A firm that rents robots to university labs and trade shows needs a mecanum-wheeled research chassis. Hirers bolt their own equipment on top, with M5 fixings anywhere along both sides, and run ROS software with a forward depth camera and an all-round lidar, both on USB. The units are driven into door frames, carried by one person and turned round between hires by staff who are not mechanics. They run on dry indoor floors with cable covers, thresholds and loading ramps. All four wheels must keep bearing on the floor, or the chassis steers wrongly. A person on either side must be able to stop the wheels at once, with the computer left running.

The maker is a small mobile-robot workshop. It has no welder, and can pay for special tooling only for pieces needed by the thousand.

| Item | Target or limit |
|---|---|
| Volume | 300 a year |
| Payload | 40 kg, its centre within 50 mm of the middle |
| Speed, laden, level | at least 1.2 m/s |
| Ramp, laden, driving forward | 10° |
| Uneven floor | four wheels bearing with one 30 mm higher |
| Ground clearance | at least 35 mm |
| Length × width × height | at most 850 × 750 × 240 mm |
| Mass without payload | at most 25 kg |
| Supply and running time | 24 V, 4 h of mixed use |
| Replacing a worn running surface | 15 min, hand tools |
| Works cost | at most €1,900 |

---

I allow 20 kg for the chassis, so laden it is 60 kg and each wheel carries 60 × 9.81 / 4 = 147 N. A payload 50 mm off centre both ways adds about 48 N to the worst wheel, so I design for 200 N. On the 10° ramp each wheel needs 60 × 9.81 × sin 10° × 0.076 / 4 = 1.9 N m, taking a 152 mm wheel.

**Four wheels on a bad floor**

A rigid frame lifts a wheel as soon as one stands 30 mm high. Four sprung arms would keep contact, but the load triples from empty to laden, so the ride height and the sensors would shift with every payload. They also need four sets of pivots and springs, which the cost aim doesn't like. I hang the whole rear axle on one lengthwise pivot instead. With a 622 mm track, a 30 mm step tilts it atan(30/622) = 2.8°; I allow 5° each way.

The price is a support triangle: two front wheels and the pivot. Halfway along the 615 mm wheelbase it reaches 155 mm to each side, enough for the stated payload offset. Beyond that the chassis leans onto its stops.

The pivot must not yaw. If the rear wheels push opposite ways at 9 N m, the most that the motors below drive with, that is 118 N each and a moment of 118 × 0.622 = 73 N m. Two 6002 bearings 49 mm apart take it as 1.5 kN each, against a static rating of 2.85 kN. A 12 mm shoulder screw holds them between both cheeks of a milled yoke. Rubber pads 150 mm out end the swing. With one wheel carrying the rear axle's 326 N, a pad sees 326 × 311 / 150 = 676 N, or about 1 MPa.

**Driving and carrying an overhung wheel**

A 24 V, 100 W planetary gearmotor with an encoder comes as one bought unit: 175 rpm, 4.4 N m rated and 9 N m at the current limit. That gives π × 0.152 × 175 / 60 = 1.39 m/s and over twice the ramp torque.

Putting the wheel straight on the gearbox shaft is cheapest, but then every door frame hits the gearbox. I give the wheel its own shaft in a 6001 and a 6002 bearing, and join it to the motor by a jaw coupling rated at 7 N m, 14 peak. The bearing centres are 14 mm apart and the wheel's middle is 50.5 mm beyond the outer one. At 9 N m the slanted rollers also push sideways with about 120 N at the floor. With 200 N up, the inner bearing then carries (200 × 50.5 + 120 × 76) / 14 = 1.37 kN and the outer 1.57 kN. Each keeps at least 1.4 times its load in static rating, even with the wheel's forward push added and the floor contact shifted 13 mm outward as it runs along a roller. The C45 shaft is most stressed at the 12 mm step by the hub: 12.4 N m over 168 mm³, or 74 MPa in bending before that shift, notch and keyway are counted.

Motor plate and bearing block hang from one milled mount plate, so the drive unit is aligned on the bench and changed whole. Opposite motors end 30 mm from the chassis's middle. The 40 mm wide pivot fits between the rear pair with 10 mm to spare each side, which leaves no room for brakes on the motor tails.

**A wheel that can be mended between hires**

Sixteen barrel rollers stand at 45°. Each is 42 mm long and covers about 23.6° of the rim against a pitch of 22.5°, so one takes over before the last lets go. TPU is moulded over a turned aluminium core, which runs on two plastic bushes and a stainless axle. An M3 screw at each end holds the axle, so one roller comes out alone.

The rollers stand between two plates with sixteen slanted tabs each. Milling those tabs means many cuts at an angle on 2,400 plates a year. Pressing them from 1.5 mm sheet needs tools for two hands, at 1,200 plates each, and this is where tooling is allowed. The 19,200 treads a year justify the mould. Apart from simple drill jigs, nothing else gets special tooling.

**A frame without a weld**

With no welder, and hirers who want fixings everywhere, slotted 20 mm profile answers both. It is sawn, drilled and bolted: 20 × 60 beams over the axles, 20 × 40 side rails, and 20 × 20 cross members and stringers. The deck is 490 mm wide on a 530 mm frame, so the outer top slot of each rail stays open for M5 nuts.

The joint behind the front beam wants to open at the bottom under load, so two tie plates bridge it there. The flat plates are laser-cut 5052. Blocks and plates with bearing seats or steps are milled 6061, with the wheel bearing block's bores all open to one face for a single setting.

Electronics on the deck would take the hirer's space and height. I hang a 2 mm tray 60 mm under the frame on four posts, carrying the battery, four boards and the computer. The lidar stands on three 25 mm posts and a 6 mm milled foot, and looks over the level camera. Screwed through the deck from below it would have to stay there, where a tall payload hides its rear view. So two M4 screws, 64 mm apart and clear of the lidar, hold the foot from above, and it can move to the top of such a payload.

**Power, stopping and leads**

The battery is 24 V, 6 Ah lithium iron phosphate: 25.6 × 6 = 154 Wh. Computer, sensors and controller take about 18 W through the converter, or 72 Wh in 4 h, which leaves some 20 W on average for driving and the relays.

Two stop buttons, one near each rear corner, have normally closed contacts in series. The chain drops the drive relay and lays each motor on a resistor, while the computer keeps its own feed. The four motor plugs are alike, and so are the four encoder plugs, so each lead is to carry a sleeve with its corner's name, and the boards are to be printed with the same names. The two driver boards are alike, so each of their motor sockets is to bear two names, one for the front board and one for the rear. The model lacks these marks so far. The lidar's own lead is only 0.15 m long, so a 1 m USB extension lead, not yet in the parts list, is to come in the box. With the computer off, staff pull the lidar's plug from below, ahead of the tray, and run the extension through the same bush. It uses 0.12 m under the deck, which leaves 1 + 0.15 - 0.12 = 1.03 m above it. The rear motor and encoder leads hang in slack loops on their way to the swinging axle.

**Putting it together and taking it apart**

The rails go onto the front cross member first, because the front beam then covers their screws. Next come tie plates, front drives, the bench-built pivot, rear beam, stop lugs and rear drives. The loaded tray goes in from below and its leads are plugged from above; then the deck, the wheels and last the battery plug, through the deck's opening. A wheel comes off by its cap and one screw.

**What holds and what doesn't**

- Payload 40 kg: met for the wheel bearings and pivot bearings by the static figures above. The shaft's fatigue strength at the hub step isn't shown: it has to be worked out with notch, keyway and shifted contact, and the step thickened if it falls short. Rollers, wheel plates and frame are to be load-tested.
- Speed: met, 1.39 m/s against 1.2, at rated torque and 24 V.
- Ramp: met, 1.9 N m needed and 4.4 N m rated; roller drag uses part of the margin.
- Uneven floor: met, 2.8° of 5°. Climbing thresholds and cable covers: not shown; the firm has to give their heights, and the torque must be worked out.
- Ground clearance: met, 44 mm under the motor plates against 35.
- Size: met, 767 × 668 × 210 mm within 850 × 750 × 240; about 680 mm wide at full swing.
- Mass: met by estimate, 19 to 20.5 kg of 25, without the brakes, bumpers and handles to come; the first unit is to be weighed.
- Carrying by one person: open. There are no handles in the model; they must be added and the lift tried at the final mass.
- 24 V: met. Running for 4 h: to be tested, since it depends on the driving and on what the brakes to come draw while held open.
- Roller change in 15 min: to be tested.
- Stopping from either side: a button on each side; the stop itself is to be tested on the level. On a ramp it is not met, since the wheels creep.
- M5 fixing along both sides: met by the open rail slots. Camera and lidar on USB: met. All-round view: met from the deck with a payload under 55 mm high. A tall one hides the lidar's rear view there, so the lidar moves to its top, which the 1.03 m of lead allows up to 0.9 m above the deck; what it then misses near the floor is to be tested.
- Volume: the press tools and the tread mould suit 300 a year.
- Works cost: not costed; parts, labour and tooling must be added up against €1,900 before release. The single pivot, bought gearmotors, bolted profile and limited tooling serve it.

Two weak spots can't stay. There is no mechanical brake: stopped on a 5° ramp, the laden chassis should creep at up to 0.1 m/s, an estimate still to be tested, so it needs a chock. Before release each wheel must get a spring-applied brake that closes whenever the drive relay drops and holds at least 4 N m at the wheel, since a chassis stopped askew on the 10° ramp hangs on two wheels at 1.4 × 1.9 = 2.7 N m each. The drives must move apart to make room, within the 70 mm of width still free at full swing; mass, cost and current have to be worked out. The model doesn't show these changes: it still lacks the brakes and the wider drive spacing.

Door frames are not met either. Only the thin treads soften shocks, so knocks reach the bearings: laden at full speed, 60 × 1.39² / 2 = 58 J over 3.5 mm of tread means over 16 kN, far above their ratings. Bumpers must take the blow into the frame, within the 83 mm of length still free and the width that the brakes leave. Only the bearings are sealed. A battery change means taking off the deck, unplugging the tray and lowering it; the firm has to say whether its staff must do that, which would call for easier access.

design.py (build123d, millimetres) builds the pieces and their assembly, and ends with product, the parts list, where each made piece names the folder of its shop programs. Its other words: bodies: what moves as one, the first standing still; joins: how the copies of a body hold; joints: a tree, each at 0 in the pose drawn; stops: copies that meet at the end of a range; couples: gears, screws, belts and cables; rolls: how it runs on the floor; cables: drawn only; order: each copy with the way it comes from, and how far; show: about six seconds of the product at work; along: threaded on before the wire is fixed; carries: the load of its use; yearly: how many are made in a year; spec: the ratings, loads, sizes and flows of such a product; drives: what moves each axis; tools: tool points with their payload. Part 1 of 3:

FILE: design.py
import functools
import math

from build123d import *


# ---------------------------------------------------------------- chassis; the front is -y, the robot's left is +x
WHEELBASE = 615
TRACK = 622
WHEEL_D = 152
AXLE_Z = WHEEL_D / 2
AXLE_Y = WHEELBASE / 2
CORNERS = {"front left": (1, -1), "front right": (-1, -1), "rear left": (1, 1), "rear right": (-1, 1)}
WHEEL_TURN = {"front left": 129, "front right": 95, "rear left": 175, "rear right": 8}
SIDES = (1, -1)
LEAD_IN, EDGE_BREAK = 0.5, 0.3
CLEARANCE = {2: 2.4, 2.5: 2.9, 3: 3.4, 4: 4.5, 5: 5.5, 6: 6.6}
PITCH = {2: 0.4, 2.5: 0.45, 3: 0.5, 4: 0.7, 5: 0.8, 6: 1, 10: 1.5}
SINK = 2.24  # ISO 10642 head over thread
SPRING_WASHER_D, SPRING_WASHER_T = 9.2, 1.2  # DIN 127 M5, captive on the screws of the profiles
DRILL_POINT = 140
SEAM = 0.4

# 20 series profile, slot 6
CELL = 20
SLOT_W = 6.2
SLOT_LIP = 1.6
SLOT_ROOM = 11
SLOT_DEPTH = 6.1
SLOT_WEB = 1.5
CORE_HOLE = 4.2
PROFILE_R = 1.5
PROFILE_BLEND = 0.4
TONGUE_W, TONGUE_H, TONGUE_BEVEL = 6.1, 1.4, 0.3  # fits slot 6 and squares a plate to its profile
DOWEL_D, DOWEL_L, DOWEL_HOLE = 4, 16, 4.1  # ISO 2338, places a plate along its profile
DOWEL_DEPTH = DOWEL_L - 5  # in the profile
NUT_BACK, NUT_FRONT, NUT_BALL_AT, NUT_BALL_D = 4, 7.5, 5, 3  # the slot nuts, from their thread

# frame
FRAME_W = 530
FRAME_Z = 118  # underside
FRAME_TOP = FRAME_Z + CELL
BEAM_W = 3 * CELL
RAIL_W = 2 * CELL
SWING_GAP = 2.5
FRAME_FRONT = BEAM_W / 2 - AXLE_Y
FRAME_REAR = AXLE_Y - BEAM_W / 2 - SWING_GAP
RAIL_L = FRAME_REAR - FRAME_FRONT - CELL
INNER_W = FRAME_W - 2 * RAIL_W
STRINGER_X = 80
STRINGER_L = RAIL_L - CELL
BEAM_SCREW_X = (-160, -40, 40, 160)
RAIL_SCREW_X = [side * (FRAME_W / 2 - CELL * k) for side in SIDES for k in (0.5, 1.5)]
RAIL_TAP = 13
SCREW_POCKET = 9.5  # counterbore for an M5 cap screw
BRACKET_LEG, BRACKET_W, BRACKET_T, BRACKET_RIB, BRACKET_HOLE = 28, 18, 4, 2.5, 18
TIE_W, TIE_T, TIE_R, TIE_SCREW_X = 50, 4, 3, 15

# deck
DECK_W, DECK_L, DECK_T, DECK_R = 490, 530, 2, 3
DECK_TOP = FRAME_TOP + DECK_T
OPENING, OPENING_Y = 110, 63
DECK_SIDE_SCREWS = [(side * (DECK_W - CELL) / 2, y) for side in SIDES for y in (-245, 30, FRAME_REAR - CELL / 2)]
DECK_REAR_SCREWS = [(x, FRAME_REAR - CELL / 2) for x in (-100, 0, 100)]
STOP_X, STOP_Y, STOP_HOLE = 151, 232, 22.3  # IEC 60947-5-1 panel hole
AERIAL_X, AERIAL_HOLE = 194, 12
SWITCH_X, SWITCH_Y, SWITCH_HOLE, CHARGE_HOLE = 160, 122, 19.2, 12.2
WINDOW_X, WINDOW_Y, WINDOW_L, WINDOW_W = 143, 174, 25, 12
DISPLAY_HOLES = (48, 19)
SPARE_HOLES = {6: [(-127, 77), (127, 77)], 5.5: [(-188, -177), (188, -177)],
               3.4: [(116, -33), (192, -33), (116, -81), (192, -81), (155, -22), (155, -89), (122, -56), (-157, -23), (-2, -73), (31, -52), (33, -103), (45, -120), (-86, 50), (78, 126), (-6, 190), (6, 190), (-189, 260), (189, 260)]}
CABLE_Y, CABLE_HOLE, CABLE_BUSH_D, CABLE_BUSH_LIP = -171, 20, 23, 1.5
BARB, BARB_L, BARB_WALL = 0.45, 4, 1

# drive unit: lengths along the axle from the robot's middle, heights from the axle
GEAR_FACE = 190
MOTOR_PLATE_T = 10
BLOCK_T = 24
BLOCK_FACE = FRAME_W / 2 - BLOCK_T
MOUNT_T, MOUNT_STEP = 6, 1
MOUNT_L = FRAME_W / 2 - GEAR_FACE
SEAT_H = FRAME_Z - AXLE_Z - MOUNT_T + MOUNT_STEP
MOUNT_SLOT_SCREWS = (20, 41)  # from the gearbox's face
MOUNT_SCREW_X, MOUNT_TAP = 13, 12.5
MOUNT_DOWEL = (30, CELL / 2)  # between two slots
PLATE_ROWS, BLOCK_ROWS = (MOTOR_PLATE_T / 2,), (BLOCK_T / 4, 3 * BLOCK_T / 4)  # of screws in their seats
MOTOR_PLATE_R = 32
SPIGOT_D, GEAR_PCD, GEAR_POCKET = 32, 45, 5.5  # the gearbox's face
SPARE_ANGLES = (20, 160, 250, 290)
EDGE_HOLES, EDGE_TAP = (32, -4), 6
BLOCK_DROP, BLOCK_CORNER = 20, 8
BLOCK_LIP, BLOCK_LIP_D = 1.5, 25
BEARING_BORE, BEARING_D, BEARING_W, BEARING_RING = 12, 28, 8, 17.1  # 6001 2RS C3
SEAT_D, JOURNAL_D = 27.99, 12.01  # 28 M7 and 12 m5
MAIN_BORE, MAIN_D, MAIN_W, MAIN_RING = 15, 32, 9, 20.4  # 6002 2RS C3, at the wheels and in the pivot
MAIN_SEAT_D, MAIN_JOURNAL_D = 31.99, 15.01  # 32 M7 and 15 m5
MAIN_FLOAT = 0.5  # the main bearing floats in 32 H7
BORE_CLIP_T, BORE_GROOVE_D, PIVOT_GROOVE_D, BORE_GROOVE_W = 1.2, 29.4, 33.7, 1.3  # DIN 472 28 x 1.2 and 32 x 1.2
SHAFT_CLIP_T, SHAFT_GROOVE_D, SHAFT_GROOVE_W = 1, 11.5, 1.1  # DIN 471 12 x 1
BEARING_AT = BLOCK_FACE + BLOCK_LIP
BORE_CLIP_AT = BEARING_AT + BEARING_W  # the inner bearing, between lip and circlip, takes the thrust both ways
SHAFT_START, SHAFT_L = 227.5, 86.5
SHANK_D = 15  # bare between block and wheel
SLIP_D, WAIST_D, HUB_FILLET = 11.97, 14.8, 0.6  # the first is 12 f7
COLLAR_D, COLLAR_L, COLLAR_FILLET = 19, 2, 1.5
COLLAR_AT = FRAME_W / 2
MAIN_AT = COLLAR_AT - MAIN_W
SHAFT_TAP = 12
KEY_W, KEY_DEPTH, KEYWAY_TOP = 4, 2.5, 7.8  # DIN 6885 on a 12 mm shaft
COUPLING_KEY, HUB_KEY = (234, 10), (304.5, 16)  # middle and length
COUPLING_D, COUPLING_L, COUPLING_JAWS, SPIDER_LEG = 30, 40, 13, 7
COUPLING_AT = (GEAR_FACE + MOTOR_PLATE_T + BLOCK_FACE) / 2
CLAMP_OFFSET, CLAMP_SEAT, CLAMP_AT, CLAMP_SLIT, CLAMP_TURN = 10, 3.5, 14.5, 1.2, 135

# gearmotor, 24 V 100 W: lengths behind the gearbox's face
MOTOR_D, GEARBOX_L, MOTOR_L, TAIL_L, ENCODER_L = 60, 54, 89, 3, 14
ENCODER_W, ENCODER_FLAT, ENCODER_TURN, ENCODER_LID = 33, 21, 45, 2
OUTPUT_L, GEAR_TAP = 23.5, 10
MODULE, SUN_TEETH, RING_TEETH, PLANETS = 0.8, 17, 55, 4
PLANET_TEETH = (RING_TEETH - SUN_TEETH) // 2
STAGE_RATIO = 1 + RING_TEETH / SUN_TEETH
ORBIT_R = MODULE * (SUN_TEETH + PLANET_TEETH) / 2
CARRIER_AT, CARRIER_T, PLANET_W, PLANET_PIN = (18.5, 34.5), 5, 10, 5  # output stage, first stage
MOTOR_LEAD_AT = GEARBOX_L + MOTOR_L - 7
ENCODER_LEAD_AT = GEARBOX_L + MOTOR_L + TAIL_L + ENCODER_L / 2

# mecanum wheel: z along its axis from the middle plane
ROLLERS, ROLLER_SLANT = 16, 45
ROLLER_D, ROLLER_END_D, ROLLER_L = 17, 13.9, 42
ROLLER_R = (WHEEL_D - ROLLER_D) / 2
CORE_D, CORE_CHAMFER, CORE_GROOVE_D, CORE_GROOVE_W, CORE_GROOVES = 10, 0.3, 9, 2, (-12, 12)
BUSH_BORE, BUSH_D, BUSH_L, BUSH_FLANGE, BUSH_T, BUSH_OVERSIZE = 5.11, 7, 5, 11, 1, 0.06  # pressed in, its bore closes to 5.05 (5 E10)
PIN_D, PIN_HOLE, PIN_TAP, PIN_EDGE = 4.95, 3.2, 8, 0.2  # ground, and screwed between the tabs with M3
PLATE_T, PLATE_R = 1.5, 73.5
TAB = 22.5  # a roller's middle to the tab that carries it
RISER = 9.5  # a roller's axis to the face that covers it
RIDGE_R, VALLEY_R, CROWN_R, DISH_R = 3, 2, 2, 2
BOSS_H, BOSS_TOP, BOSS_FOOT, DISH_FOOT, DISH_ANGLE = 15, 29, 37, 45, 52
WHEEL_FACE = BOSS_H + PLATE_T
BOLTS, BOLT_PCD, WHEEL_BORE = 6, 47, 22
FLANGE_D, FLANGE_T, BARREL_D, BARREL_R = 56, 6, 24, 2  # the hub is a spool between the plates
PILOT_D, OUTER_PILOT_L, HUB_SEAT_L, HUB_CHAMFER, HUB_WASHER_D, HUB_WASHER_T = 21.9, 1, 20, 0.7, 15, 3
HUB_START, HUB_END = -WHEEL_FACE, BOSS_H + OUTER_PILOT_L
CAP_D, CAP_T, CAP_CROWN = 20, 1.5, 0.3  # a 16 mm hole plug closes the wheel's centre
CAP_HOLE, CAP_DEPTH, CAP_WALL, CAP_FINGERS, CAP_SLIT, CAP_BARB = 16, 9, 1.1, 6, 1.8, (0.35, 3.8)
CAP_LIP, CAP_GROOVE_D, CAP_GROOVE_W = 1, 17.2, 6  # it snaps behind this lip in the hub

# rear pivot
PIVOT_Z, SWING = 96, 5
HOUSING_W, HOUSING_CORNER, HOUSING_FLANGE, HOUSING_SCREW_X, HOUSING_DOWEL = 40, 5, 96, (27, 41), (34, CELL / 2)
HOUSING_H = FRAME_Z - PIVOT_Z
PIVOT_BEARING_IN = 1  # from the housing's ends
PIVOT_PLAY, CHEEK_CHAMFER = 0.1, 1.5  # at each cheek, until the pin's nut is tight
YOKE_W, FRONT_CHEEK, REAR_CHEEK, REAR_CHEEK_H, KEEL_DROP, KEEL_T, YOKE_R = 40, 44, 12, 14, 24, 12, 6.5
YOKE_GAP, YOKE_CHANNEL = BEAM_W + 2 * SWING_GAP, YOKE_W + 0.1
YOKE_H = HOUSING_H - MOUNT_T + MOUNT_STEP
YOKE_SCREW_X, YOKE_TAP = 13, 17
PIVOT_PIN_L = 120  # ISO 7379
PIVOT_PLATE_W, PIVOT_PLATE_L, PIVOT_PLATE_R = 180, 60, 6
PIVOT_STRINGER_SCREWS = [(side * STRINGER_X, FRAME_REAR - back) for side in SIDES for back in (30, 50)]
PIVOT_CROSS_SCREWS = [(side * 45, FRAME_REAR - CELL / 2) for side in SIDES]
PIVOT_TONGUE, PIVOT_DOWEL_X = (58, 84), 30  # from and to, either side of the middle
LUG_X, LUG_W, LUG_LEG, LUG_WEB, LUG_FOOT, LUG_DROP, LUG_CHAMFER, LUG_SCREW_X = 150, 40, 60, 5, 24, 22, 5, 10
BUFFER_L, BUFFER_W, BUFFER_T, BUFFER_R = 36, 18, 5, 2
BUFFER_Y = FRAME_REAR - CELL / 2
STRIKER_L, STRIKER_SCREW_X, STRIKER_RAMP = 80, 32, 22

# tray and what it carries
TRAY_W, TRAY_FRONT, TRAY_REAR, TRAY_T, TRAY_R = 304, -184, 144, 2, 15
TRAY_SPARE_HOLES = [(side * 146, 100) for side in SIDES]
POST_FLATS, POST_L, POST_TAP, POST_STUD, POST_RELIEF = 10, 60, 10, 5.5, (3.8, 1.2)  # M5 at both ends
TRAY_TOP = FRAME_Z - POST_L
TRAY_Z = TRAY_TOP - TRAY_T
TRAY_POSTS = [(side * STRINGER_X, y) for side, front in zip(SIDES, (-95, -75)) for y in (front, 122)]  # the tray fits one way only
BATTERY, BATTERY_AT = (132, 145, 40), (84, 8)
PAD_T, PAD_SQUEEZE, PAD_INSET = 3, 1, 6
STRAP_W, STRAP_T, STRAP_R, STRAP_FOOT, STRAP_SKIRT, STRAP_PLAY, STRAP_SCREW_PITCH = 60, 1.5, 1.5, 18, 22, 1, 40
STRAP_H = BATTERY[2] + PAD_T - PAD_SQUEEZE
SKIRT_SPAN, STRAP_SPAN = (side + 2 * STRAP_PLAY for side in BATTERY[:2])
STRAP_HOLE = STRAP_SPAN / 2 + STRAP_FOOT - 7
STANDOFF_L, STANDOFF_D, CLINCH_D = 8, 4.2, 5.4
BOARD_T, BOARD_R, BOARD_HOLE, BOARD_EDGE = 1.6, 2, 3.2, 4
BOARD_Z = TRAY_Z + STANDOFF_L
DRIVER, CONTROLLER, POWER, COMPUTER = (96, 96), (90, 80), (56, 210), (85, 56)
DRIVER_AT = [Pos(-102, -132, BOARD_Z), Pos(-102, 66, BOARD_Z) * Rot(0, 0, 180)]
CONTROLLER_AT = Pos(-100, -26, BOARD_Z)
POWER_AT, POWER_SUPPORTS = Pos(-24, 15, BOARD_Z), (20, -40)
COMPUTER_AT = Pos(85, -150, BOARD_Z)
COMPUTER_HOLES = [(10 + x * 29, y * 24.5) for x in SIDES for y in SIDES]  # 58 x 49
USB_PORTS = [(-44.5, y, z) for y in (19, 1) for z in (5.5, 13.5)]
SUPPLY_PORT = (31, 28.5, BOARD_T + 1.6)

XH_WAYS, PH_WAYS = (2, 3, 4, 5, 7, 9), (2, 3, 4)
CONNECTORS = {"XT60": (15.5, 8.1, 15.5, 23.5), "XT60F": (15.5, 8.1, 15.5, 23.5), "XT30": (10.2, 5.2, 10.5, 17), "VH2": (7.9, 8.5, 9.4, 16.5),
              **{f"XH{n}": (2.5 * n + 2.4, 5.75, 7, 9.8) for n in XH_WAYS}, **{f"PH{n}": (2 * n + 1.9, 4.5, 6, 8) for n in PH_WAYS}}
CONNECTOR_PINS = {"XT60": (2, 7.2, 0), "XT60F": (2, 7.2, 0), "XT30": (2, 5, 0), "VH2": (2, 3.96, 0.5),
                  **{f"XH{n}": (n, 2.5, 0.5) for n in XH_WAYS}, **{f"PH{n}": (n, 2, 0.5) for n in PH_WAYS}}  # ways, pitch, off centre
POWER_PIN_HOLES = {"XT60": 4.5, "XT60F": 4.5, "XT30": 1.8, "VH2": 1.7}  # the signal sockets have no pins
CONNECTOR_WALL, CONNECTOR_FLOOR, CONNECTOR_TAIL = 0.7, 2, 3
DRIVER_PORTS = {"supply": ("XT60", 0, 41, 0), "signals": ("XH9", -43, 22, 90), "motor a": ("XT30", -41, -20, 90), "motor b": ("XT30", 41, -20, 90)}
CONTROLLER_PORTS = {"front driver": ("XH9", -22, -34, 0), "rear driver": ("XH9", -22, 34, 180), "front left": ("XH4", 0, -34, 0), "front right": ("XH4", -39, -23, 270),
                    "rear left": ("XH4", 0, 34, 180), "rear right": ("XH4", -39, 23, 270), "supply": ("XH7", 39, -18, 90), "usb": ("XH5", 39, 4, 90),
                    "display": ("PH4", 39, 22, 90), "can": ("PH3", -39, -8, 270)}
POWER_PORTS = {"battery": ("XT60", 0, 96, 0), "rear driver": ("XT60F", 0, 27, 0), "front driver": ("XT60F", 0, 13, 0), "computer": ("VH2", 6, -98, 0),
               "charger": ("XH2", -22, 88, 270), "switch": ("XH3", 22, 90, 90), "left stop": ("PH2", 22, 78, 90), "right stop": ("PH2", -22, 57, 270), "controller": ("XH7", -22, -84, 270)}

HOLDER_Y, HOLDER_W, HOLDER_H, HOLDER_L, HOLDER_WALL = (-210, 170), 20, 24, 8, 1.5

# sensors and buttons: heights from the deck
CAMERA_Y, CAMERA_Z, CAMERA_L, CAMERA_H, CAMERA_DEPTH = -229, 30, 165, 30, 42
LENS_X, LENS_D, LENS_T = (-35, 14, 39), 14, 1
CAMERA_RIM, CAMERA_GRILLE = 2, (0.8, CAMERA_DEPTH - 4, 3)
FOOT_W, FOOT_L, FOOT_T, FOOT_BACK, NECK_W, NECK_L, KNUCKLE_D = 78, 28, 4, 2, 60, 14, 7
KNUCKLE_GAP, KNUCKLE_PLAY, HINGE_PLAY = 16, 0.3, 0.05
HINGE_Y, HINGE_Z = FOOT_BACK + KNUCKLE_D / 2, KNUCKLE_D / 2
CAMERA_TILT = (-10, 30)  # up and down
HINGE_PIN_D, HINGE_PIN_L, VANE_R, VANE_W, VANE_ANGLE = 3, 9, 9, 4, 5  # a vane on each pin ends the tilt
TRIPOD_D, TRIPOD_PITCH, TRIPOD_SCREW_L, TRIPOD_HOLE = 6.35, 1.27, 9.5, 6.8  # 1/4-20 UNC x 3/8
FOOT_BOSS_D, FOOT_BOSS_H = 13, 10
FOOT_BOSS_Y = FOOT_BACK + FOOT_L - FOOT_BOSS_D / 2
LIDAR_Y, LIDAR_D, LIDAR_BASE_H, LIDAR_HEAD_H, LIDAR_TAIL, LIDAR_TAIL_D = -148, 43, 24, 15, 20, 36
LIDAR_POST_D, LIDAR_POST_L, LIDAR_TAP = 10, 25, 9
LIDAR_SCREWS = [(-14, -8), (14, -8), (0, 26)]
LIDAR_FOOT_W, LIDAR_FOOT_L, LIDAR_FOOT_T, LIDAR_FOOT_R, LIDAR_FOOT_Y = 76, 48, 6, 6, 9
LIDAR_POCKET_D, LIDAR_POCKET = 6, 3.5  # counterbore for an M3 cap screw
LIDAR_FOOT_SCREWS = [(side * 32, LIDAR_FOOT_Y) for side in SIDES]  # clear of the lidar, so that a key reaches them from above
STOP_HEAD_D, STOP_COLLAR_D, STOP_COLLAR_H, STOP_RISE, STOP_TRAVEL, STOP_DEPTH, STOP_BLOCK = 40, 29, 11, 19, 3, 70, 28
STOP_TERMINAL = (7, -63)
DISPLAY_POST, DISPLAY_PLUG = 5, 7.5
SWITCH_HEAD_D, SWITCH_BUTTON_D, SWITCH_TRAVEL, SWITCH_DEPTH = 22, 14.5, 2.5, 37

UP = (Align.CENTER, Align.CENTER, Align.MIN)
DOWN = (Align.CENTER, Align.CENTER, Align.MAX)


def facing(point, out, along=None):
    """A place at point whose z is out, and whose x is along."""
    return Plane(origin=point, x_dir=along, z_dir=out).location


def ring_of(radius, angles):
    return [(radius * math.cos(math.radians(a)), radius * math.sin(math.radians(a))) for a in angles]


def corner_holes(size):
    return [(x * (size[0] / 2 - BOARD_EDGE), y * (size[1] / 2 - BOARD_EDGE)) for x in SIDES for y in SIDES]


def drill_depth(d, depth):
    return depth + 3 * PITCH[d]


def tapped_hole(d, depth):
    """The room of a blind tapped hole, from z = 0 down."""
    core, deep = (d - PITCH[d]) / 2, drill_depth(d, depth)
    with BuildPart(mode=Mode.PRIVATE) as hole:
        with BuildSketch(Plane.XZ) as half:
            Polygon((0, 0), (0, -deep - core / math.tan(math.radians(DRILL_POINT / 2))), (core, -deep), (core, -depth), (d / 2, -depth), (d / 2, 0), align=None)
        revolve(half.sketch, axis=Axis.Z)
    return hole.part


def rims(part, radius):
    return part.edges().filter_by(GeomType.CIRCLE).filter_by(lambda e: abs(e.radius - radius) < 1e-3).sort_by(Axis.Z)


GEAR_SCREWS = ring_of(GEAR_PCD / 2, range(45, 360, 90))
WHEEL_BOLTS = ring_of(BOLT_PCD / 2, range(0, 360, 360 // BOLTS))
POWER_HOLES = corner_holes(POWER) + [(side * (POWER[0] / 2 - BOARD_EDGE), y) for y in POWER_SUPPORTS for side in SIDES]


# ---------------------------------------------------------------- frame
def profile_section(cells):
    """Slotted profile, cells wide along x and one cell high."""
    half, core, web = CELL / 2, CELL / 2 - SLOT_DEPTH, SLOT_WEB * math.sqrt(0.5)
    slot = [(half + 1, SLOT_W / 2), (half - SLOT_LIP, SLOT_W / 2), (half - SLOT_LIP, SLOT_ROOM / 2), (SLOT_ROOM / 2 + web, SLOT_ROOM / 2), (core, core - web)]
    slot += [(x, -y) for x, y in reversed(slot)]
    neck = half - SLOT_ROOM / 2 - SLOT_WEB
    void = [(SLOT_DEPTH, core - web), (neck, half - neck - web), (neck, half - SLOT_LIP)]
    void += [(-x, y) for x, y in reversed(void)]
    void += [(-x, -y) for x, y in void]
    middles = [CELL * (k - (cells - 1) / 2) for k in range(cells)]
    with BuildSketch(mode=Mode.PRIVATE) as section:
        RectangleRounded(cells * CELL, CELL, PROFILE_R)
        with Locations(*[Pos(x, 0) * Rot(0, 0, a) for x in middles for a in (90, 270)], Pos(middles[-1], 0), Pos(middles[0], 0) * Rot(0, 0, 180)):
            Polygon(*slot, align=None, mode=Mode.SUBTRACT)
        for x in middles[1:]:
            with Locations((x - half, 0)):
                Polygon(*void, align=None, mode=Mode.SUBTRACT)
        fillet([v for v in section.vertices() if abs(v.X) < cells * half - PROFILE_R - 0.01 or abs(v.Y) < half - PROFILE_R - 0.01], PROFILE_BLEND)
        with Locations(*[(x, 0) for x in middles]):
            Circle(CORE_HOLE / 2, mode=Mode.SUBTRACT)
    return section.sketch


def profile(cells, length):
    """A length of profile along x, centred."""
    with BuildPart(mode=Mode.PRIVATE) as bar:
        with BuildSketch(Plane.YZ) as section:
            add(profile_section(cells))
        extrude(section.sketch, amount=length / 2, both=True)
    return bar.part


def tongue(start, end):
    """A rib along x on z = 0 that enters a profile's slot."""
    with BuildPart(mode=Mode.PRIVATE) as rib:
        with Locations((start, 0)):
            Box(end - start, TONGUE_W, TONGUE_H, align=(Align.MIN, Align.CENTER, Align.MIN))
        chamfer(rib.edges().filter_by(Axis.X).group_by(Axis.Z)[-1], TONGUE_BEVEL)
    return rib.part


BEAM_DOWELS = [(side * x, side * y) for side in SIDES for x, y in ((GEAR_FACE + MOUNT_DOWEL[0], MOUNT_DOWEL[1]), HOUSING_DOWEL)]  # it fits either way round


def make_axle_beam():
    with BuildPart() as beam:
        add(profile(BEAM_W // CELL, FRAME_W))
        with Locations(*[(x, y, -CELL / 2) for x, y in BEAM_DOWELS]):
            Cylinder(DOWEL_HOLE / 2, DOWEL_DEPTH, align=UP, mode=Mode.SUBTRACT)
    return beam.part


def make_side_rail():
    with BuildPart() as rail:
        add(profile(RAIL_W // CELL, RAIL_L))
        with Locations(*[facing((-RAIL_L / 2, side * CELL / 2, 0), (-1, 0, 0)) for side in SIDES]):
            Cylinder(5 / 2, RAIL_TAP, align=DOWN, mode=Mode.SUBTRACT)  # M5
    return rail.part


def make_front_cross_member():
    with BuildPart() as member:
        add(profile(1, FRAME_W))
        with Locations(*[facing((x, way * CELL / 2, 0), (0, way, 0)) for way, xs in ((1, BEAM_SCREW_X), (-1, RAIL_SCREW_X)) for x in xs]):
            CounterBoreHole(CLEARANCE[5] / 2, SCREW_POCKET / 2, SLOT_DEPTH)
    return member.part


def make_rear_cross_member():
    with BuildPart() as member:
        add(profile(1, INNER_W))
        with Locations((PIVOT_DOWEL_X, 0, -CELL / 2)):
            Cylinder(DOWEL_HOLE / 2, DOWEL_DEPTH, align=UP, mode=Mode.SUBTRACT)
    return member.part


def make_stringer():
    return profile(1, STRINGER_L)


def make_corner_bracket():
    with BuildPart() as bracket:
        with BuildSketch():
            Polygon((0, 0), (BRACKET_LEG, 0), (BRACKET_LEG, BRACKET_T), (BRACKET_T, BRACKET_LEG), (0, BRACKET_LEG), align=None)
        extrude(amount=BRACKET_W / 2, both=True)
        with Locations((BRACKET_T, BRACKET_T)):
            Box(BRACKET_LEG, BRACKET_LEG, BRACKET_W - 2 * BRACKET_RIB, align=(Align.MIN, Align.MIN, Align.CENTER), mode=Mode.SUBTRACT)
        with Locations(facing((BRACKET_HOLE, 0, 0), (0, -1, 0)), facing((0, BRACKET_HOLE, 0), (-1, 0, 0))):
            Hole(CLEARANCE[5] / 2, BRACKET_T)
    return bracket.part


TIE_CROSS_SCREWS = [(side * TIE_SCREW_X, way * CELL / 2) for way in (-1, 1) for side in SIDES]
TIE_STRINGER_SCREWS = [(0, k * CELL) for k in (1.5, 2.5)]


def make_tie_plate():
    """Ties the front beam to the cross member and a stringer from below; the origin is on the seam of beam and member."""
    with BuildPart() as plate:
        with BuildSketch() as outline:
            flank = [(TIE_W / 2, -CELL), (TIE_W / 2, CELL), (CELL / 2, 3 * CELL)]
            Polygon(*flank, *[(-x, y) for x, y in reversed(flank)], align=None)
            fillet(outline.vertices(), TIE_R)
            with Locations(*TIE_CROSS_SCREWS, *TIE_STRINGER_SCREWS):
                Circle(CLEARANCE[5] / 2, mode=Mode.SUBTRACT)
        extrude(amount=TIE_T)
    return plate.part


def deck_holes():
    """Round holes of the deck by diameter."""
    holes = {STOP_HOLE: [(side * STOP_X, STOP_Y) for side in SIDES], AERIAL_HOLE: [(side * AERIAL_X, STOP_Y) for side in SIDES],
             SWITCH_HOLE: [(SWITCH_X, SWITCH_Y)], CHARGE_HOLE: [(-SWITCH_X, SWITCH_Y)], CABLE_HOLE: [(0, CABLE_Y)],
             CLEARANCE[4]: DECK_SIDE_SCREWS + DECK_REAR_SCREWS, TRIPOD_HOLE: [(0, CAMERA_Y + FOOT_BOSS_Y)], CLINCH_D: [(x, LIDAR_Y + y) for x, y in LIDAR_FOOT_SCREWS],
             CLEARANCE[2]: [(side * WINDOW_X + x * DISPLAY_HOLES[0] / 2, WINDOW_Y + y * DISPLAY_HOLES[1] / 2) for side in SIDES for x in SIDES for y in SIDES]}
    return {d: holes.get(d, []) + SPARE_HOLES.get(d, []) for d in sorted({*holes, *SPARE_HOLES})}


def panel(outline, thickness):
    """A sheet whose rim and openings have their edges broken on both faces."""
    with BuildPart() as sheet:
        extrude(outline, amount=thickness)
        chamfer([edge for face in sheet.faces().filter_by(Plane.XY) for edge in face.edges() if not edge.is_closed], EDGE_BREAK)
    return sheet.part


def deck_outline():
    with BuildSketch(mode=Mode.PRIVATE) as outline:
        with Locations((0, FRAME_REAR - DECK_L / 2)):
            RectangleRounded(DECK_W, DECK_L, DECK_R)
        with Locations((0, OPENING_Y)):
            RectangleRounded(OPENING, OPENING, DECK_T, mode=Mode.SUBTRACT)
        with Locations(*[(side * WINDOW_X, WINDOW_Y) for side in SIDES]):
            RectangleRounded(WINDOW_L, WINDOW_W, DECK_T / 2, mode=Mode.SUBTRACT)
        for d, spots in deck_holes().items():
            with Locations(*spots):
                Circle(d / 2, mode=Mode.SUBTRACT)
    return outline.sketch


def make_deck():
    with BuildPart() as deck:
        add(panel(deck_outline(), DECK_T))
        chamfer([edge for edge in deck.faces().sort_by(Axis.Z)[-1].edges() if edge.is_closed], EDGE_BREAK)
    return deck.part


# ---------------------------------------------------------------- drive unit: z along the axle, y up
def seat_holes(thickness, rows):
    """Tapped M4 holes of a motor plate or a bearing block, with their depths: rows of two in the seat, two in each edge."""
    top = [((side * MOUNT_SCREW_X, SEAT_H, row), (0, 1, 0), MOUNT_TAP) for row in rows for side in SIDES]
    return top + [((side * BEAM_W / 2, y, thickness / 2), (side, 0, 0), EDGE_TAP) for side in SIDES for y in EDGE_HOLES]


def make_motor_plate():
    shoulder = -math.sqrt(MOTOR_PLATE_R**2 - (BEAM_W / 2) ** 2)
    with BuildPart() as plate:
        with BuildSketch():
            with BuildLine():
                Polyline((BEAM_W / 2, shoulder), (BEAM_W / 2, SEAT_H), (-BEAM_W / 2, SEAT_H), (-BEAM_W / 2, shoulder))
                ThreePointArc((-BEAM_W / 2, shoulder), (0, -MOTOR_PLATE_R), (BEAM_W / 2, shoulder))
            make_face()
            Circle(SPIGOT_D / 2, mode=Mode.SUBTRACT)
        extrude(amount=MOTOR_PLATE_T)
        chamfer(rims(plate, SPIGOT_D / 2), LEAD_IN)
        with Locations((0, 0, MOTOR_PLATE_T)):
            with Locations(*GEAR_SCREWS):
                CounterBoreHole(CLEARANCE[5] / 2, SCREW_POCKET / 2, GEAR_POCKET)
            with Locations(*ring_of(GEAR_PCD / 2, SPARE_ANGLES)):
                Hole(CLEARANCE[4] / 2)
        for point, out, depth in seat_holes(MOTOR_PLATE_T, PLATE_ROWS):
            add(facing(point, out) * tapped_hole(4, depth), mode=Mode.SUBTRACT)
    return plate.part


BLOCK_BORES = [(BLOCK_LIP_D, 0), (SEAT_D, BLOCK_LIP), (MAIN_D, MAIN_AT - BLOCK_FACE - MAIN_FLOAT)]  # diameter and floor


def make_bearing_block():
    with BuildPart() as block:
        with BuildSketch() as outline:
            with Locations((0, SEAT_H)):
                Rectangle(BEAM_W, SEAT_H + BLOCK_DROP, align=(Align.CENTER, Align.MAX))
            chamfer(outline.vertices().group_by(Axis.Y)[0], BLOCK_CORNER)
        extrude(amount=BLOCK_T)
        for d, floor in BLOCK_BORES:
            with Locations((0, 0, floor)):
                Cylinder(d / 2, BLOCK_T, align=UP, mode=Mode.SUBTRACT)
        chamfer([rims(block, d / 2)[-1] for d in (SEAT_D, MAIN_D)], LEAD_IN)
        with Locations((0, 0, BORE_CLIP_AT - BLOCK_FACE)):
            Cylinder(BORE_GROOVE_D / 2, BORE_GROOVE_W, align=UP, mode=Mode.SUBTRACT)
        for point, out, depth in seat_holes(BLOCK_T, BLOCK_ROWS):
            add(facing(point, out) * tapped_hole(4, depth), mode=Mode.SUBTRACT)
    return block.part


MOUNT_SCREWS = [(x, side * MOUNT_SCREW_X) for x in (*PLATE_ROWS, *[MOUNT_L - row for row in BLOCK_ROWS]) for side in SIDES]
MOUNT_SLOTS = [(x, side * CELL) for x in MOUNT_SLOT_SCREWS for side in SIDES]


def make_mount_plate():
    """Ties the motor plate and the bearing block together under the beam; its top is z = 0."""
    with BuildPart() as plate:
        Box(MOUNT_L, BEAM_W, MOUNT_T, align=(Align.MIN, Align.CENTER, Align.MAX))
        for start, length in ((0, MOTOR_PLATE_T), (MOUNT_L - BLOCK_T, BLOCK_T)):
            with Locations((start, 0, -MOUNT_T)):
                Box(length, BEAM_W, MOUNT_STEP, align=(Align.MIN, Align.CENTER, Align.MIN), mode=Mode.SUBTRACT)
        with Locations(*MOUNT_SCREWS):
            CounterSinkHole(CLEARANCE[4] / 2, SINK * 4 / 2, counter_sink_angle=90)
        with Locations(*MOUNT_SLOTS):
            Hole(CLEARANCE[5] / 2)
        with Locations(MOUNT_DOWEL):
            Hole(DOWEL_D / 2)
        add(tongue(0, MOUNT_L))
    return plate.part


SHAFT_STEPS = [at - SHAFT_START for at in (BEARING_AT, BORE_CLIP_AT, MAIN_AT, COLLAR_AT, TRACK / 2 + HUB_START)]  # from the inner end


def shaft_outline():
    """Diameter and length from the inner end of the wheel shaft, corner by corner."""
    groove, waist, main, collar, hub = SHAFT_STEPS
    return [(SLIP_D - 2 * LEAD_IN, 0), (SLIP_D, LEAD_IN), (SLIP_D, groove - SHAFT_GROOVE_W), (SHAFT_GROOVE_D, groove - SHAFT_GROOVE_W), (SHAFT_GROOVE_D, groove),
            (JOURNAL_D, groove), (JOURNAL_D, waist), (WAIST_D, waist), (WAIST_D, main - LEAD_IN), (MAIN_JOURNAL_D, main), (MAIN_JOURNAL_D, collar), (COLLAR_D, collar),
            (COLLAR_D, collar + COLLAR_L), (SHANK_D, collar + COLLAR_L), (SHANK_D, hub), (SLIP_D, hub), (SLIP_D, SHAFT_L - LEAD_IN), (SLIP_D - 2 * LEAD_IN, SHAFT_L)]


def make_wheel_shaft():
    with BuildPart() as shaft:
        with BuildSketch(Plane.XZ) as half:
            Polygon((0, 0), *[(d / 2, z) for d, z in shaft_outline()], (0, SHAFT_L), align=None)
            for corner, radius in (((SHANK_D / 2, SHAFT_STEPS[-2] + COLLAR_L), COLLAR_FILLET), ((SLIP_D / 2, SHAFT_STEPS[-1]), HUB_FILLET)):
                fillet(half.vertices().sort_by_distance(corner)[0], radius)
        revolve(axis=Axis.Z)
        add(Pos(0, 0, SHAFT_L) * tapped_hole(5, SHAFT_TAP), mode=Mode.SUBTRACT)
        with BuildSketch(Plane.YZ.offset(BEARING_BORE / 2 - KEY_DEPTH)):
            for middle, length in (COUPLING_KEY, HUB_KEY):
                with Locations((0, middle - SHAFT_START)):
                    SlotOverall(length, KEY_W, rotation=90)
        extrude(amount=KEY_W, mode=Mode.SUBTRACT)
    return shaft.part


def sleeve(outside, bore, length, edge=0):
    with BuildPart() as tube:
        Cylinder(outside / 2, length, align=UP)
        Hole(bore / 2)
        if edge:
            chamfer(tube.edges().filter_by(GeomType.CIRCLE), edge)
    return tube.part


KEY_SEAT = facing((BEARING_BORE / 2 - KEY_DEPTH, 0, 0), (1, 0, 0), (0, 0, 1))


def make_key(length):
    with BuildPart() as key:
        with BuildSketch():
            SlotOverall(length, KEY_W)
        extrude(amount=KEY_W)
        chamfer(key.edges().filter_by(Plane.XY), 0.2)
    return key.part


def make_spider():
    with BuildPart() as spider:
        with BuildSketch():
            Circle(COUPLING_D / 4)
            with PolarLocations(0, 2, angular_range=180):
                Rectangle(COUPLING_D, SPIDER_LEG)
            Circle(COUPLING_D / 2 - 0.2, mode=Mode.INTERSECT)
        extrude(amount=COUPLING_JAWS / 2, both=True)
    return spider.part


CLAMP_SCREW = Rot(0, 0, CLAMP_TURN) * facing((CLAMP_OFFSET, -CLAMP_SEAT, -CLAMP_AT), (0, -1, 0))


def make_coupling_hub():
    """One half of the jaw coupling, its body below z = 0; turned over, its two jaws lie between those of the other half."""
    with BuildPart() as hub:
        with Locations((0, 0, -COUPLING_JAWS / 2)):
            Cylinder(COUPLING_D / 2, (COUPLING_L - COUPLING_JAWS) / 2, align=DOWN)
            Hole(BEARING_BORE / 2)
            Box(KEYWAY_TOP, KEY_W, COUPLING_L, align=(Align.MIN, Align.CENTER, Align.MAX), mode=Mode.SUBTRACT)
        chamfer(rims(hub, COUPLING_D / 2)[0], LEAD_IN)
        with BuildSketch(Plane.XY.offset(-COUPLING_JAWS / 2)):
            with PolarLocations(0, 2):
                with Locations((SPIDER_LEG / 2, SPIDER_LEG / 2)):
                    Rectangle(COUPLING_D, COUPLING_D, align=Align.MIN)
            Circle(COUPLING_D / 2, mode=Mode.INTERSECT)
            Circle(COUPLING_D / 4 + 1, mode=Mode.SUBTRACT)
        extrude(amount=COUPLING_JAWS - 0.5)
        with Locations(Pos(0, 0, -COUPLING_JAWS / 2 - 2) * Rot(0, 0, CLAMP_TURN)):
            Box(COUPLING_D, CLAMP_SLIT, COUPLING_L, align=(Align.MIN, Align.CENTER, Align.MAX), mode=Mode.SUBTRACT)
        with Locations(CLAMP_SCREW):
            Cylinder(3.7, COUPLING_D, align=UP, mode=Mode.SUBTRACT)
            Cylinder(CLEARANCE[4] / 2, CLAMP_SEAT, align=DOWN, mode=Mode.SUBTRACT)
            Cylinder(4 / 2, COUPLING_D, align=DOWN, mode=Mode.SUBTRACT)
    return hub.part


# ---------------------------------------------------------------- gearmotor: the gearbox's face is z = 0; gears are drawn at their pitch circles
MESH_PLAY = 0.1
GEAR_ROOM = (CARRIER_AT[0] - 0.5, CARRIER_AT[1] + CARRIER_T + PLANET_W + 1)
ROTOR_SHAFT_D = 8


def make_gearbox():
    with BuildPart() as box:
        Cylinder(MOTOR_D / 2, GEARBOX_L, align=DOWN)
        chamfer(box.edges().filter_by(GeomType.CIRCLE), LEAD_IN)
        Cylinder(SPIGOT_D / 2 - 0.02, 3, align=UP)
        chamfer(box.edges().group_by(Axis.Z)[-1], LEAD_IN)
        Hole(BEARING_BORE / 2 + 0.03)
        with Locations((0, 0, -GEAR_ROOM[0])):
            Cylinder(MODULE * RING_TEETH / 2, GEAR_ROOM[1] - GEAR_ROOM[0], align=DOWN, mode=Mode.SUBTRACT)
        with PolarLocations(GEAR_PCD / 2, 4):
            Hole(5 / 2, GEAR_TAP)
    return box.part


def make_motor():
    with BuildPart() as motor:
        with Locations((0, 0, -GEARBOX_L)):
            Cylinder(MOTOR_D / 2, MOTOR_L, align=DOWN)
        chamfer(motor.edges().group_by(Axis.Z)[0], 1)
        chamfer(motor.edges().group_by(Axis.Z)[-1], SEAM)
        with Locations((0, 0, -GEARBOX_L - 8)):
            Cylinder(20, MOTOR_L - 14, align=DOWN, mode=Mode.SUBTRACT)  # between the magnets
        Hole(ROTOR_SHAFT_D / 2 + 0.03)
        with Locations(facing((0, MOTOR_D / 2 - 1, -MOTOR_LEAD_AT), (0, 1, 0))):
            Cylinder(4.5, 3, align=UP)  # lead outlet
    return motor.part


def make_motor_tail():
    with BuildPart() as tail:
        with Locations((0, 0, -GEARBOX_L - MOTOR_L)):
            Cylinder(ENCODER_W / 2 + 1.5, TAIL_L, align=DOWN)
        Hole(ROTOR_SHAFT_D / 2 + 0.03)
    return tail.part


def make_encoder():
    top = -GEARBOX_L - MOTOR_L - TAIL_L
    with BuildPart() as cap:
        with BuildSketch(Plane.XY.offset(top)) as outline:
            Circle(ENCODER_W / 2)
            Rectangle(ENCODER_W, ENCODER_FLAT, align=(Align.CENTER, Align.MAX))
            fillet(outline.vertices().group_by(Axis.Y)[0], 1)
        extrude(amount=-ENCODER_L)
        chamfer(cap.edges().group_by(Axis.Z)[0], LEAD_IN)
        with BuildSketch(Plane.XY.offset(top - ENCODER_L + ENCODER_LID)):
            add(outline.sketch_local)
            add(offset(outline.sketch_local, -SEAM, mode=Mode.PRIVATE), mode=Mode.SUBTRACT)
        extrude(amount=SEAM, mode=Mode.SUBTRACT)  # the lid's seam
        with Locations((0, 0, top)):
            Cylinder(ENCODER_W / 2 - 2, ENCODER_L - 5, align=DOWN, mode=Mode.SUBTRACT)  # the magnet turns over the sensor
        with Locations((0, ENCODER_W / 2, -ENCODER_LEAD_AT)):
            Box(12, 3, 6)  # four-way plug
    return cap.part


def make_rotor():
    sun = -CARRIER_AT[1] - CARRIER_T - 0.5
    with BuildPart() as rotor:
        for d, top, length in ((MODULE * SUN_TEETH - MESH_PLAY, sun, PLANET_W), (ROTOR_SHAFT_D, sun, 114), (39, -GEARBOX_L - 14, 52), (18, -GEARBOX_L - 68, 13), (12, -ENCODER_LEAD_AT + 3, 4)):
            with Locations((0, 0, top)):  # sun, shaft, armature, commutator, encoder magnet
                Cylinder(d / 2, length, align=DOWN)
    return rotor.part


def carrier(at):
    with BuildPart(mode=Mode.PRIVATE) as disc:
        with Locations((0, 0, -at)):
            Cylinder(ORBIT_R + PLANET_PIN, CARRIER_T, align=DOWN)
            with PolarLocations(ORBIT_R, PLANETS):
                Cylinder(PLANET_PIN / 2, CARRIER_T + PLANET_W + 0.5, align=DOWN)
    return disc.part


def make_first_carrier():
    with BuildPart() as stage:
        add(carrier(CARRIER_AT[1]))
        with Locations((0, 0, -CARRIER_AT[1])):
            Cylinder((MODULE * SUN_TEETH - MESH_PLAY) / 2, PLANET_W + 0.5, align=UP)  # the second stage's sun
    return stage.part


def make_output_carrier():
    with BuildPart() as stage:
        add(carrier(CARRIER_AT[0]))
        with Locations((0, 0, -CARRIER_AT[0])):
            Cylinder(SLIP_D / 2, CARRIER_AT[0] + OUTPUT_L, align=UP)
        chamfer(stage.edges().group_by(Axis.Z)[-1], LEAD_IN)
        add(Pos(0, 0, OUTPUT_L - COUPLING_KEY[1] / 2 - 1.5) * KEY_SEAT * make_key(COUPLING_KEY[1]))
    return stage.part


def make_planet():
    return sleeve(MODULE * PLANET_TEETH - MESH_PLAY, PLANET_PIN + 0.06, PLANET_W)


# ---------------------------------------------------------------- mecanum wheel
def roller_place(k, hand):
    """Roller k of a wheel, z along the roller; hand is 1 for a right-hand wheel and -1 for a left-hand one."""
    return Rot(0, 0, k * 360 / ROLLERS) * Pos(ROLLER_R, 0, 0) * Rot(-hand * ROLLER_SLANT, 0, 0)


@functools.cache
def plate_form(rise, reach, under):
    """What lies under a right-hand wheel plate, up to rise above its underside: a boss, a dish, and a rim of slanted teeth."""
    slant = math.radians(ROLLER_SLANT)
    ridge_y, ridge_z = (TAB - RISER) * math.cos(slant), (TAB + RISER + 2 * rise) * math.sin(slant)
    boss, dish = math.atan2(BOSS_H, BOSS_FOOT - BOSS_TOP), math.radians(DISH_ANGLE)
    boss_out, dish_in, top = rise * math.tan(boss / 2), rise * math.tan(dish / 2), ridge_z + 5
    with BuildPart(mode=Mode.PRIVATE) as form:
        with BuildSketch(Plane.YZ.offset(BOSS_FOOT)) as roof:
            Polygon((ridge_y - ridge_z - under, -under), (ridge_y + ridge_z + under, -under), (ridge_y, ridge_z), align=None)
            fillet(roof.vertices().sort_by(Axis.Y)[-1], RIDGE_R + rise)
        tooth = extrude(roof.sketch, amount=reach, mode=Mode.PRIVATE)
        with PolarLocations(0, ROLLERS):
            add(tooth)
        with BuildSketch(Plane.XY.offset(-under)) as middle:
            RegularPolygon(DISH_FOOT + 1.5, ROLLERS)
        extrude(middle.sketch, amount=ridge_z + under + 1)
        with BuildSketch(Plane.XY.offset(-under - 1)) as rim:
            RegularPolygon(reach, ROLLERS)
        extrude(rim.sketch, amount=top + under, mode=Mode.INTERSECT)
        valleys = [e for e in form.edges().filter_by(GeomType.LINE) if 3 < e.center().Z < ridge_z - 5 and abs(e.tangent_at().Z) < 0.4]
        fillet(valleys, VALLEY_R + PLATE_T - rise)
        with BuildSketch(Plane.XZ) as hollow:
            Polygon((0, BOSS_H + rise), (BOSS_TOP + boss_out, BOSS_H + rise), (BOSS_FOOT + boss_out, rise), (DISH_FOOT - dish_in, rise),
                    (DISH_FOOT - dish_in + (top - rise) / math.tan(dish), top), (0, top), align=None)
            fillet(hollow.vertices().sort_by(Axis.X)[2], DISH_R + rise)
            fillet(hollow.vertices().group_by(Axis.Y)[0], DISH_R + PLATE_T - rise)
        revolve(hollow.sketch, axis=Axis.Z, mode=Mode.SUBTRACT)
        cone = form.faces().filter_by(GeomType.CONE).sort_by(SortBy.AREA)[-1]
        fillet([e for e in cone.edges() if e.bounding_box().min.Z > BOSS_H / 3], CROWN_R + rise)
    return form.part


@functools.cache
def make_wheel_plate_right():
    with BuildPart() as plate:
        add(plate_form(PLATE_T, PLATE_R + 4, 3))
        add(plate_form(0, PLATE_R + 6, 4), mode=Mode.SUBTRACT)
        Cylinder(PLATE_R, WHEEL_D, mode=Mode.INTERSECT)
        with Locations((0, 0, WHEEL_FACE)):
            Hole(WHEEL_BORE / 2, 2 * PLATE_T)
            with Locations(*WHEEL_BOLTS):
                Hole(CLEARANCE[4] / 2, 2 * PLATE_T)
        with Locations(*[roller_place(k, 1) * Pos(0, 0, TAB + PLATE_T / 2) for k in range(ROLLERS)]):
            Cylinder(PIN_HOLE / 2, 2 * PLATE_T, mode=Mode.SUBTRACT)
    return plate.part

def make_wheel_plate_left():
    with BuildPart() as plate:
        add(mirror(make_wheel_plate_right(), about=Plane.XZ, mode=Mode.PRIVATE))
    return plate.part


def make_roller_tread():
    with BuildPart() as tread:
        with BuildSketch(Plane.XZ):
            with BuildLine():
                ThreePointArc((ROLLER_END_D / 2, -ROLLER_L / 2), (ROLLER_D / 2, 0), (ROLLER_END_D / 2, ROLLER_L / 2))
                Polyline((ROLLER_END_D / 2, ROLLER_L / 2), (CORE_D / 2, ROLLER_L / 2), (CORE_D / 2, -ROLLER_L / 2), (ROLLER_END_D / 2, -ROLLER_L / 2))
            make_face()
            with Locations(*[(CORE_GROOVE_D / 2, z) for z in CORE_GROOVES]):
                Rectangle(CORE_GROOVE_W, CORE_GROOVE_W, align=(Align.MIN, Align.CENTER))  # keyed into the core
        revolve(axis=Axis.Z)
    return tread.part


def make_roller_core():
    with BuildPart() as core:
        Cylinder(CORE_D / 2, ROLLER_L)
        Hole(BUSH_D / 2)
        chamfer(rims(core, BUSH_D / 2), CORE_CHAMFER)
        with BuildSketch(Plane.XZ):
            with Locations(*[(CORE_GROOVE_D / 2, z) for z in CORE_GROOVES]):
                Rectangle(CORE_GROOVE_W, CORE_GROOVE_W, align=(Align.MIN, Align.CENTER))
        revolve(axis=Axis.Z, mode=Mode.SUBTRACT)
    return core.part


def make_roller_bush():
    with BuildPart() as bush:
        Cylinder((BUSH_D + BUSH_OVERSIZE) / 2, BUSH_L - BUSH_T, align=DOWN)
        chamfer(bush.edges().group_by(Axis.Z)[0], 0.3)
        Cylinder(BUSH_FLANGE / 2, BUSH_T, align=UP)
        Hole(BUSH_BORE / 2)
    return bush.part


def make_roller_axle():
    """Stands between the tabs, which its two screws draw onto its ends."""
    with BuildPart() as axle:
        Cylinder(PIN_D / 2, 2 * TAB)
        chamfer(axle.edges().filter_by(GeomType.CIRCLE), PIN_EDGE)
        with Locations(*[facing((0, 0, side * TAB), (0, 0, side)) for side in SIDES]):
            add(tapped_hole(3, PIN_TAP), mode=Mode.SUBTRACT)
    return axle.part


def make_wheel_hub():
    """A spool inside the wheel: each plate is centred on a pilot and screwed to a flange."""
    gap = BOSS_H - FLANGE_T
    with BuildPart() as hub:
        with BuildSketch(Plane.XZ) as half:
            flank = [(PILOT_D / 2, BOSS_H), (FLANGE_D / 2, BOSS_H), (FLANGE_D / 2, gap), (BARREL_D / 2, gap)]
            Polygon((0, HUB_START), (PILOT_D / 2, HUB_START), *[(r, -z) for r, z in flank], *reversed(flank), (PILOT_D / 2, HUB_END), (0, HUB_END), align=None)
            fillet(half.vertices().group_by(Axis.X)[-2], BARREL_R)
        revolve(axis=Axis.Z)
        with Locations((0, 0, HUB_END)):
            CounterBoreHole(BEARING_BORE / 2, CAP_HOLE / 2, HUB_END - HUB_START - HUB_SEAT_L)
        with Locations((0, 0, HUB_END - CAP_LIP)):
            Cylinder(CAP_GROOVE_D / 2, CAP_GROOVE_W, align=DOWN, mode=Mode.SUBTRACT)
        for d, size in ((FLANGE_D, LEAD_IN), (PILOT_D, EDGE_BREAK)):
            chamfer([rims(hub, d / 2)[end] for end in (0, -1)], size)
        chamfer(rims(hub, BEARING_BORE / 2)[0], HUB_CHAMFER)
        with Locations((0, 0, HUB_START)):
            Box(KEYWAY_TOP, KEY_W, HUB_SEAT_L, align=(Align.MIN, Align.CENTER, Align.MIN), mode=Mode.SUBTRACT)
        with Locations(*WHEEL_BOLTS):
            Hole(4 / 2)  # M4
    return hub.part


def make_hub_washer():
    return sleeve(HUB_WASHER_D, CLEARANCE[5], HUB_WASHER_T)


def make_hub_cap():
    """Its head seats on z = 0, and its fingers wedge behind the hub's lip."""
    neck, (barb_out, barb_at) = CAP_HOLE / 2 - 0.05, CAP_BARB
    with BuildPart() as cap:
        with BuildSketch(Plane.XZ):
            with BuildLine():
                Polyline((0, CAP_T), (0, 0), (neck - CAP_WALL, 0), (neck - CAP_WALL, -CAP_DEPTH), (neck - LEAD_IN, -CAP_DEPTH), (CAP_HOLE / 2 + barb_out, -barb_at),
                         (neck, -SEAM), (neck, 0), (CAP_D / 2, 0), (CAP_D / 2, CAP_T - CAP_CROWN))
                TangentArc((0, CAP_T), (CAP_D / 2, CAP_T - CAP_CROWN), tangent=(1, 0))
            make_face()
        revolve(axis=Axis.Z)
        with Locations((0, 0, -2 * SEAM)), PolarLocations(CAP_HOLE / 2, CAP_FINGERS):
            Box(CAP_HOLE / 2, CAP_SLIT, CAP_DEPTH, align=DOWN, mode=Mode.SUBTRACT)
    return cap.part


# ---------------------------------------------------------------- rear pivot: y along the pin, the origin on it under the rear axle
HOUSING_SCREWS = [(side * x, y * CELL) for side in SIDES for x in HOUSING_SCREW_X for y in SIDES]
YOKE_SCREWS = [(x * YOKE_SCREW_X, y * YOKE_SCREW_X - (YOKE_GAP + FRONT_CHEEK) / 2) for x in SIDES for y in SIDES]
PIVOT_SEAT = BEAM_W / 2 - PIVOT_BEARING_IN  # outer faces of the bearings
PIVOT_SHOULDER = PIVOT_SEAT - MAIN_W  # their outer rings are pressed in against a circlip
PIVOT_COLLAR_L = YOKE_GAP / 2 - PIVOT_PLAY


def make_pivot_housing():
    with BuildPart() as housing:
        with BuildSketch(Plane.XZ) as section:
            with Locations((0, HOUSING_H)):
                Rectangle(HOUSING_FLANGE, MOUNT_T, align=(Align.CENTER, Align.MAX))
                Rectangle(HOUSING_W, HOUSING_H + HOUSING_W / 2, align=(Align.CENTER, Align.MAX))
            chamfer(section.vertices().group_by(Axis.Y)[0], HOUSING_CORNER)
            Circle(MAIN_SEAT_D / 2, mode=Mode.SUBTRACT)
        extrude(amount=BEAM_W / 2, both=True)
        chamfer(rims(housing, MAIN_SEAT_D / 2), LEAD_IN)
        with Locations(*[facing((0, side * PIVOT_SHOULDER, 0), (0, side, 0)) for side in SIDES]):
            Cylinder(PIVOT_GROOVE_D / 2, BORE_GROOVE_W, align=DOWN, mode=Mode.SUBTRACT)
        with Locations(*HOUSING_SCREWS):
            Hole(CLEARANCE[5] / 2)
        with Locations(HOUSING_DOWEL):
            Hole(DOWEL_D / 2)
        add(Pos(0, 0, HOUSING_H) * tongue(-HOUSING_FLANGE / 2, HOUSING_FLANGE / 2))
    return housing.part


def make_pivot_yoke():
    front, rear, bottom = -YOKE_GAP / 2 - FRONT_CHEEK, YOKE_GAP / 2 + REAR_CHEEK, -KEEL_DROP - KEEL_T
    with BuildPart() as yoke:
        with BuildSketch(Plane.YZ) as side:
            Polygon((front, bottom), (rear, bottom), (rear, REAR_CHEEK_H), (YOKE_GAP / 2, REAR_CHEEK_H), (YOKE_GAP / 2, -KEEL_DROP),
                    (-YOKE_GAP / 2, -KEEL_DROP), (-YOKE_GAP / 2, YOKE_H), (front, YOKE_H), align=None)
            fillet(side.vertices().group_by(Axis.Y)[1], YOKE_R)
            chamfer([side.vertices().sort_by_distance(corner)[0] for corner in ((YOKE_GAP / 2, REAR_CHEEK_H), (-YOKE_GAP / 2, YOKE_H))], CHEEK_CHAMFER)
        extrude(amount=YOKE_W / 2, both=True)
        with Locations(facing((0, front, 0), (0, -1, 0))):
            CounterSinkHole(BEARING_BORE / 2, BEARING_BORE / 2 + LEAD_IN, counter_sink_angle=90)
        for x, y in YOKE_SCREWS:
            add(Pos(x, y, YOKE_H) * tapped_hole(6, YOKE_TAP), mode=Mode.SUBTRACT)
    return yoke.part


PIVOT_PLATE_HOLES = [(x, y - AXLE_Y) for x, y in PIVOT_STRINGER_SCREWS + PIVOT_CROSS_SCREWS]
PIVOT_DOWEL = (PIVOT_DOWEL_X, -YOKE_GAP / 2 - CELL / 2)  # under the rear cross member's slot


def make_pivot_plate():
    """Carries the yoke in a shallow channel; its top is z = 0."""
    with BuildPart() as plate:
        with BuildSketch():
            with Locations((0, -YOKE_GAP / 2 - PIVOT_PLATE_L / 2)):
                RectangleRounded(PIVOT_PLATE_W, PIVOT_PLATE_L, PIVOT_PLATE_R)
        extrude(amount=-MOUNT_T)
        with Locations((0, -YOKE_GAP / 2, -MOUNT_T)):
            Box(YOKE_CHANNEL, PIVOT_PLATE_L, MOUNT_STEP, align=(Align.CENTER, Align.MAX, Align.MIN), mode=Mode.SUBTRACT)
        with Locations(*YOKE_SCREWS):
            CounterSinkHole(CLEARANCE[6] / 2, SINK * 6 / 2, counter_sink_angle=90)
        with Locations(*PIVOT_PLATE_HOLES):
            Hole(CLEARANCE[5] / 2)
        with Locations(PIVOT_DOWEL):
            Hole(DOWEL_D / 2)
        with Locations((0, PIVOT_DOWEL[1])), PolarLocations(0, 2):
            add(tongue(*PIVOT_TONGUE))
    return plate.part


def collar_outline():
    """Diameter and length from the pivot's middle, corner by corner."""
    return [(WAIST_D, 0), (WAIST_D, PIVOT_SHOULDER - LEAD_IN), (MAIN_JOURNAL_D, PIVOT_SHOULDER), (MAIN_JOURNAL_D, PIVOT_SEAT), (COLLAR_D, PIVOT_SEAT),
            (COLLAR_D, PIVOT_COLLAR_L - LEAD_IN), (COLLAR_D - 2 * LEAD_IN, PIVOT_COLLAR_L)]


def make_pivot_collar():
    """Pressed into its bearing up to the flange. The two meet in the middle, and take the pin's clamping force past the balls."""
    with BuildPart() as collar:
        with BuildSketch(Plane.XZ):
            Polygon((0, 0), *[(d / 2, z) for d, z in collar_outline()], (0, PIVOT_COLLAR_L), align=None)
        revolve(axis=Axis.Z)
        Hole(BEARING_BORE / 2)
        chamfer(rims(collar, BEARING_BORE / 2), LEAD_IN)
    return collar.part


LUG_SCREWS = [(side * LUG_SCREW_X, k * CELL) for side in SIDES for k in (0.5, 1.5)]
LUG_BUFFER = BUFFER_Y - AXLE_Y + BEAM_W / 2


def make_stop_lug():
    """Reaches forward from the rear beam's lower front edge, which is the origin, under the frame."""
    with BuildPart() as lug:
        with BuildSketch(Plane.YZ) as side:
            Polygon((0, 0), (0, -LUG_DROP), (-LUG_FOOT, -LUG_DROP), (-LUG_FOOT, -LUG_DROP - MOUNT_T), (LUG_WEB, -LUG_DROP - MOUNT_T), (LUG_WEB, -MOUNT_T), (LUG_LEG, -MOUNT_T), (LUG_LEG, 0), align=None)
            chamfer(side.vertices().group_by(Axis.Y)[0].sort_by(Axis.X)[-1], LUG_CHAMFER)
        extrude(amount=LUG_W / 2, both=True)
        with Locations(*LUG_SCREWS):
            Hole(CLEARANCE[5] / 2)
    return lug.part


def make_buffer():
    with BuildPart() as rubber:
        with BuildSketch():
            RectangleRounded(BUFFER_L, BUFFER_W, BUFFER_R)
        extrude(amount=BUFFER_T)
    return rubber.part


STRIKER_SCREWS = [(side * STRIKER_SCREW_X, 0) for side in SIDES]
STRIKER_FACE = Pos(-LUG_X, 0, -HOUSING_H) * Rot(0, -SWING, 0) * Pos(LUG_X, 0, HOUSING_H - LUG_DROP + BUFFER_T)  # the buffer's top at the end of the swing


def make_striker():
    """Covers the cross member's slot with a ramp on which the buffer lands flat; its top is z = 0, and +x is outward."""
    with BuildPart() as striker:
        Box(STRIKER_L, CELL, MOUNT_T, align=DOWN)
        with Locations(STRIKER_FACE * Pos(STRIKER_RAMP, 0)):
            Box(STRIKER_L, CELL, MOUNT_T, align=(Align.MAX, Align.CENTER, Align.MAX), mode=Mode.SUBTRACT)
        with Locations(*STRIKER_SCREWS):
            Hole(CLEARANCE[5] / 2)
    return striker.part
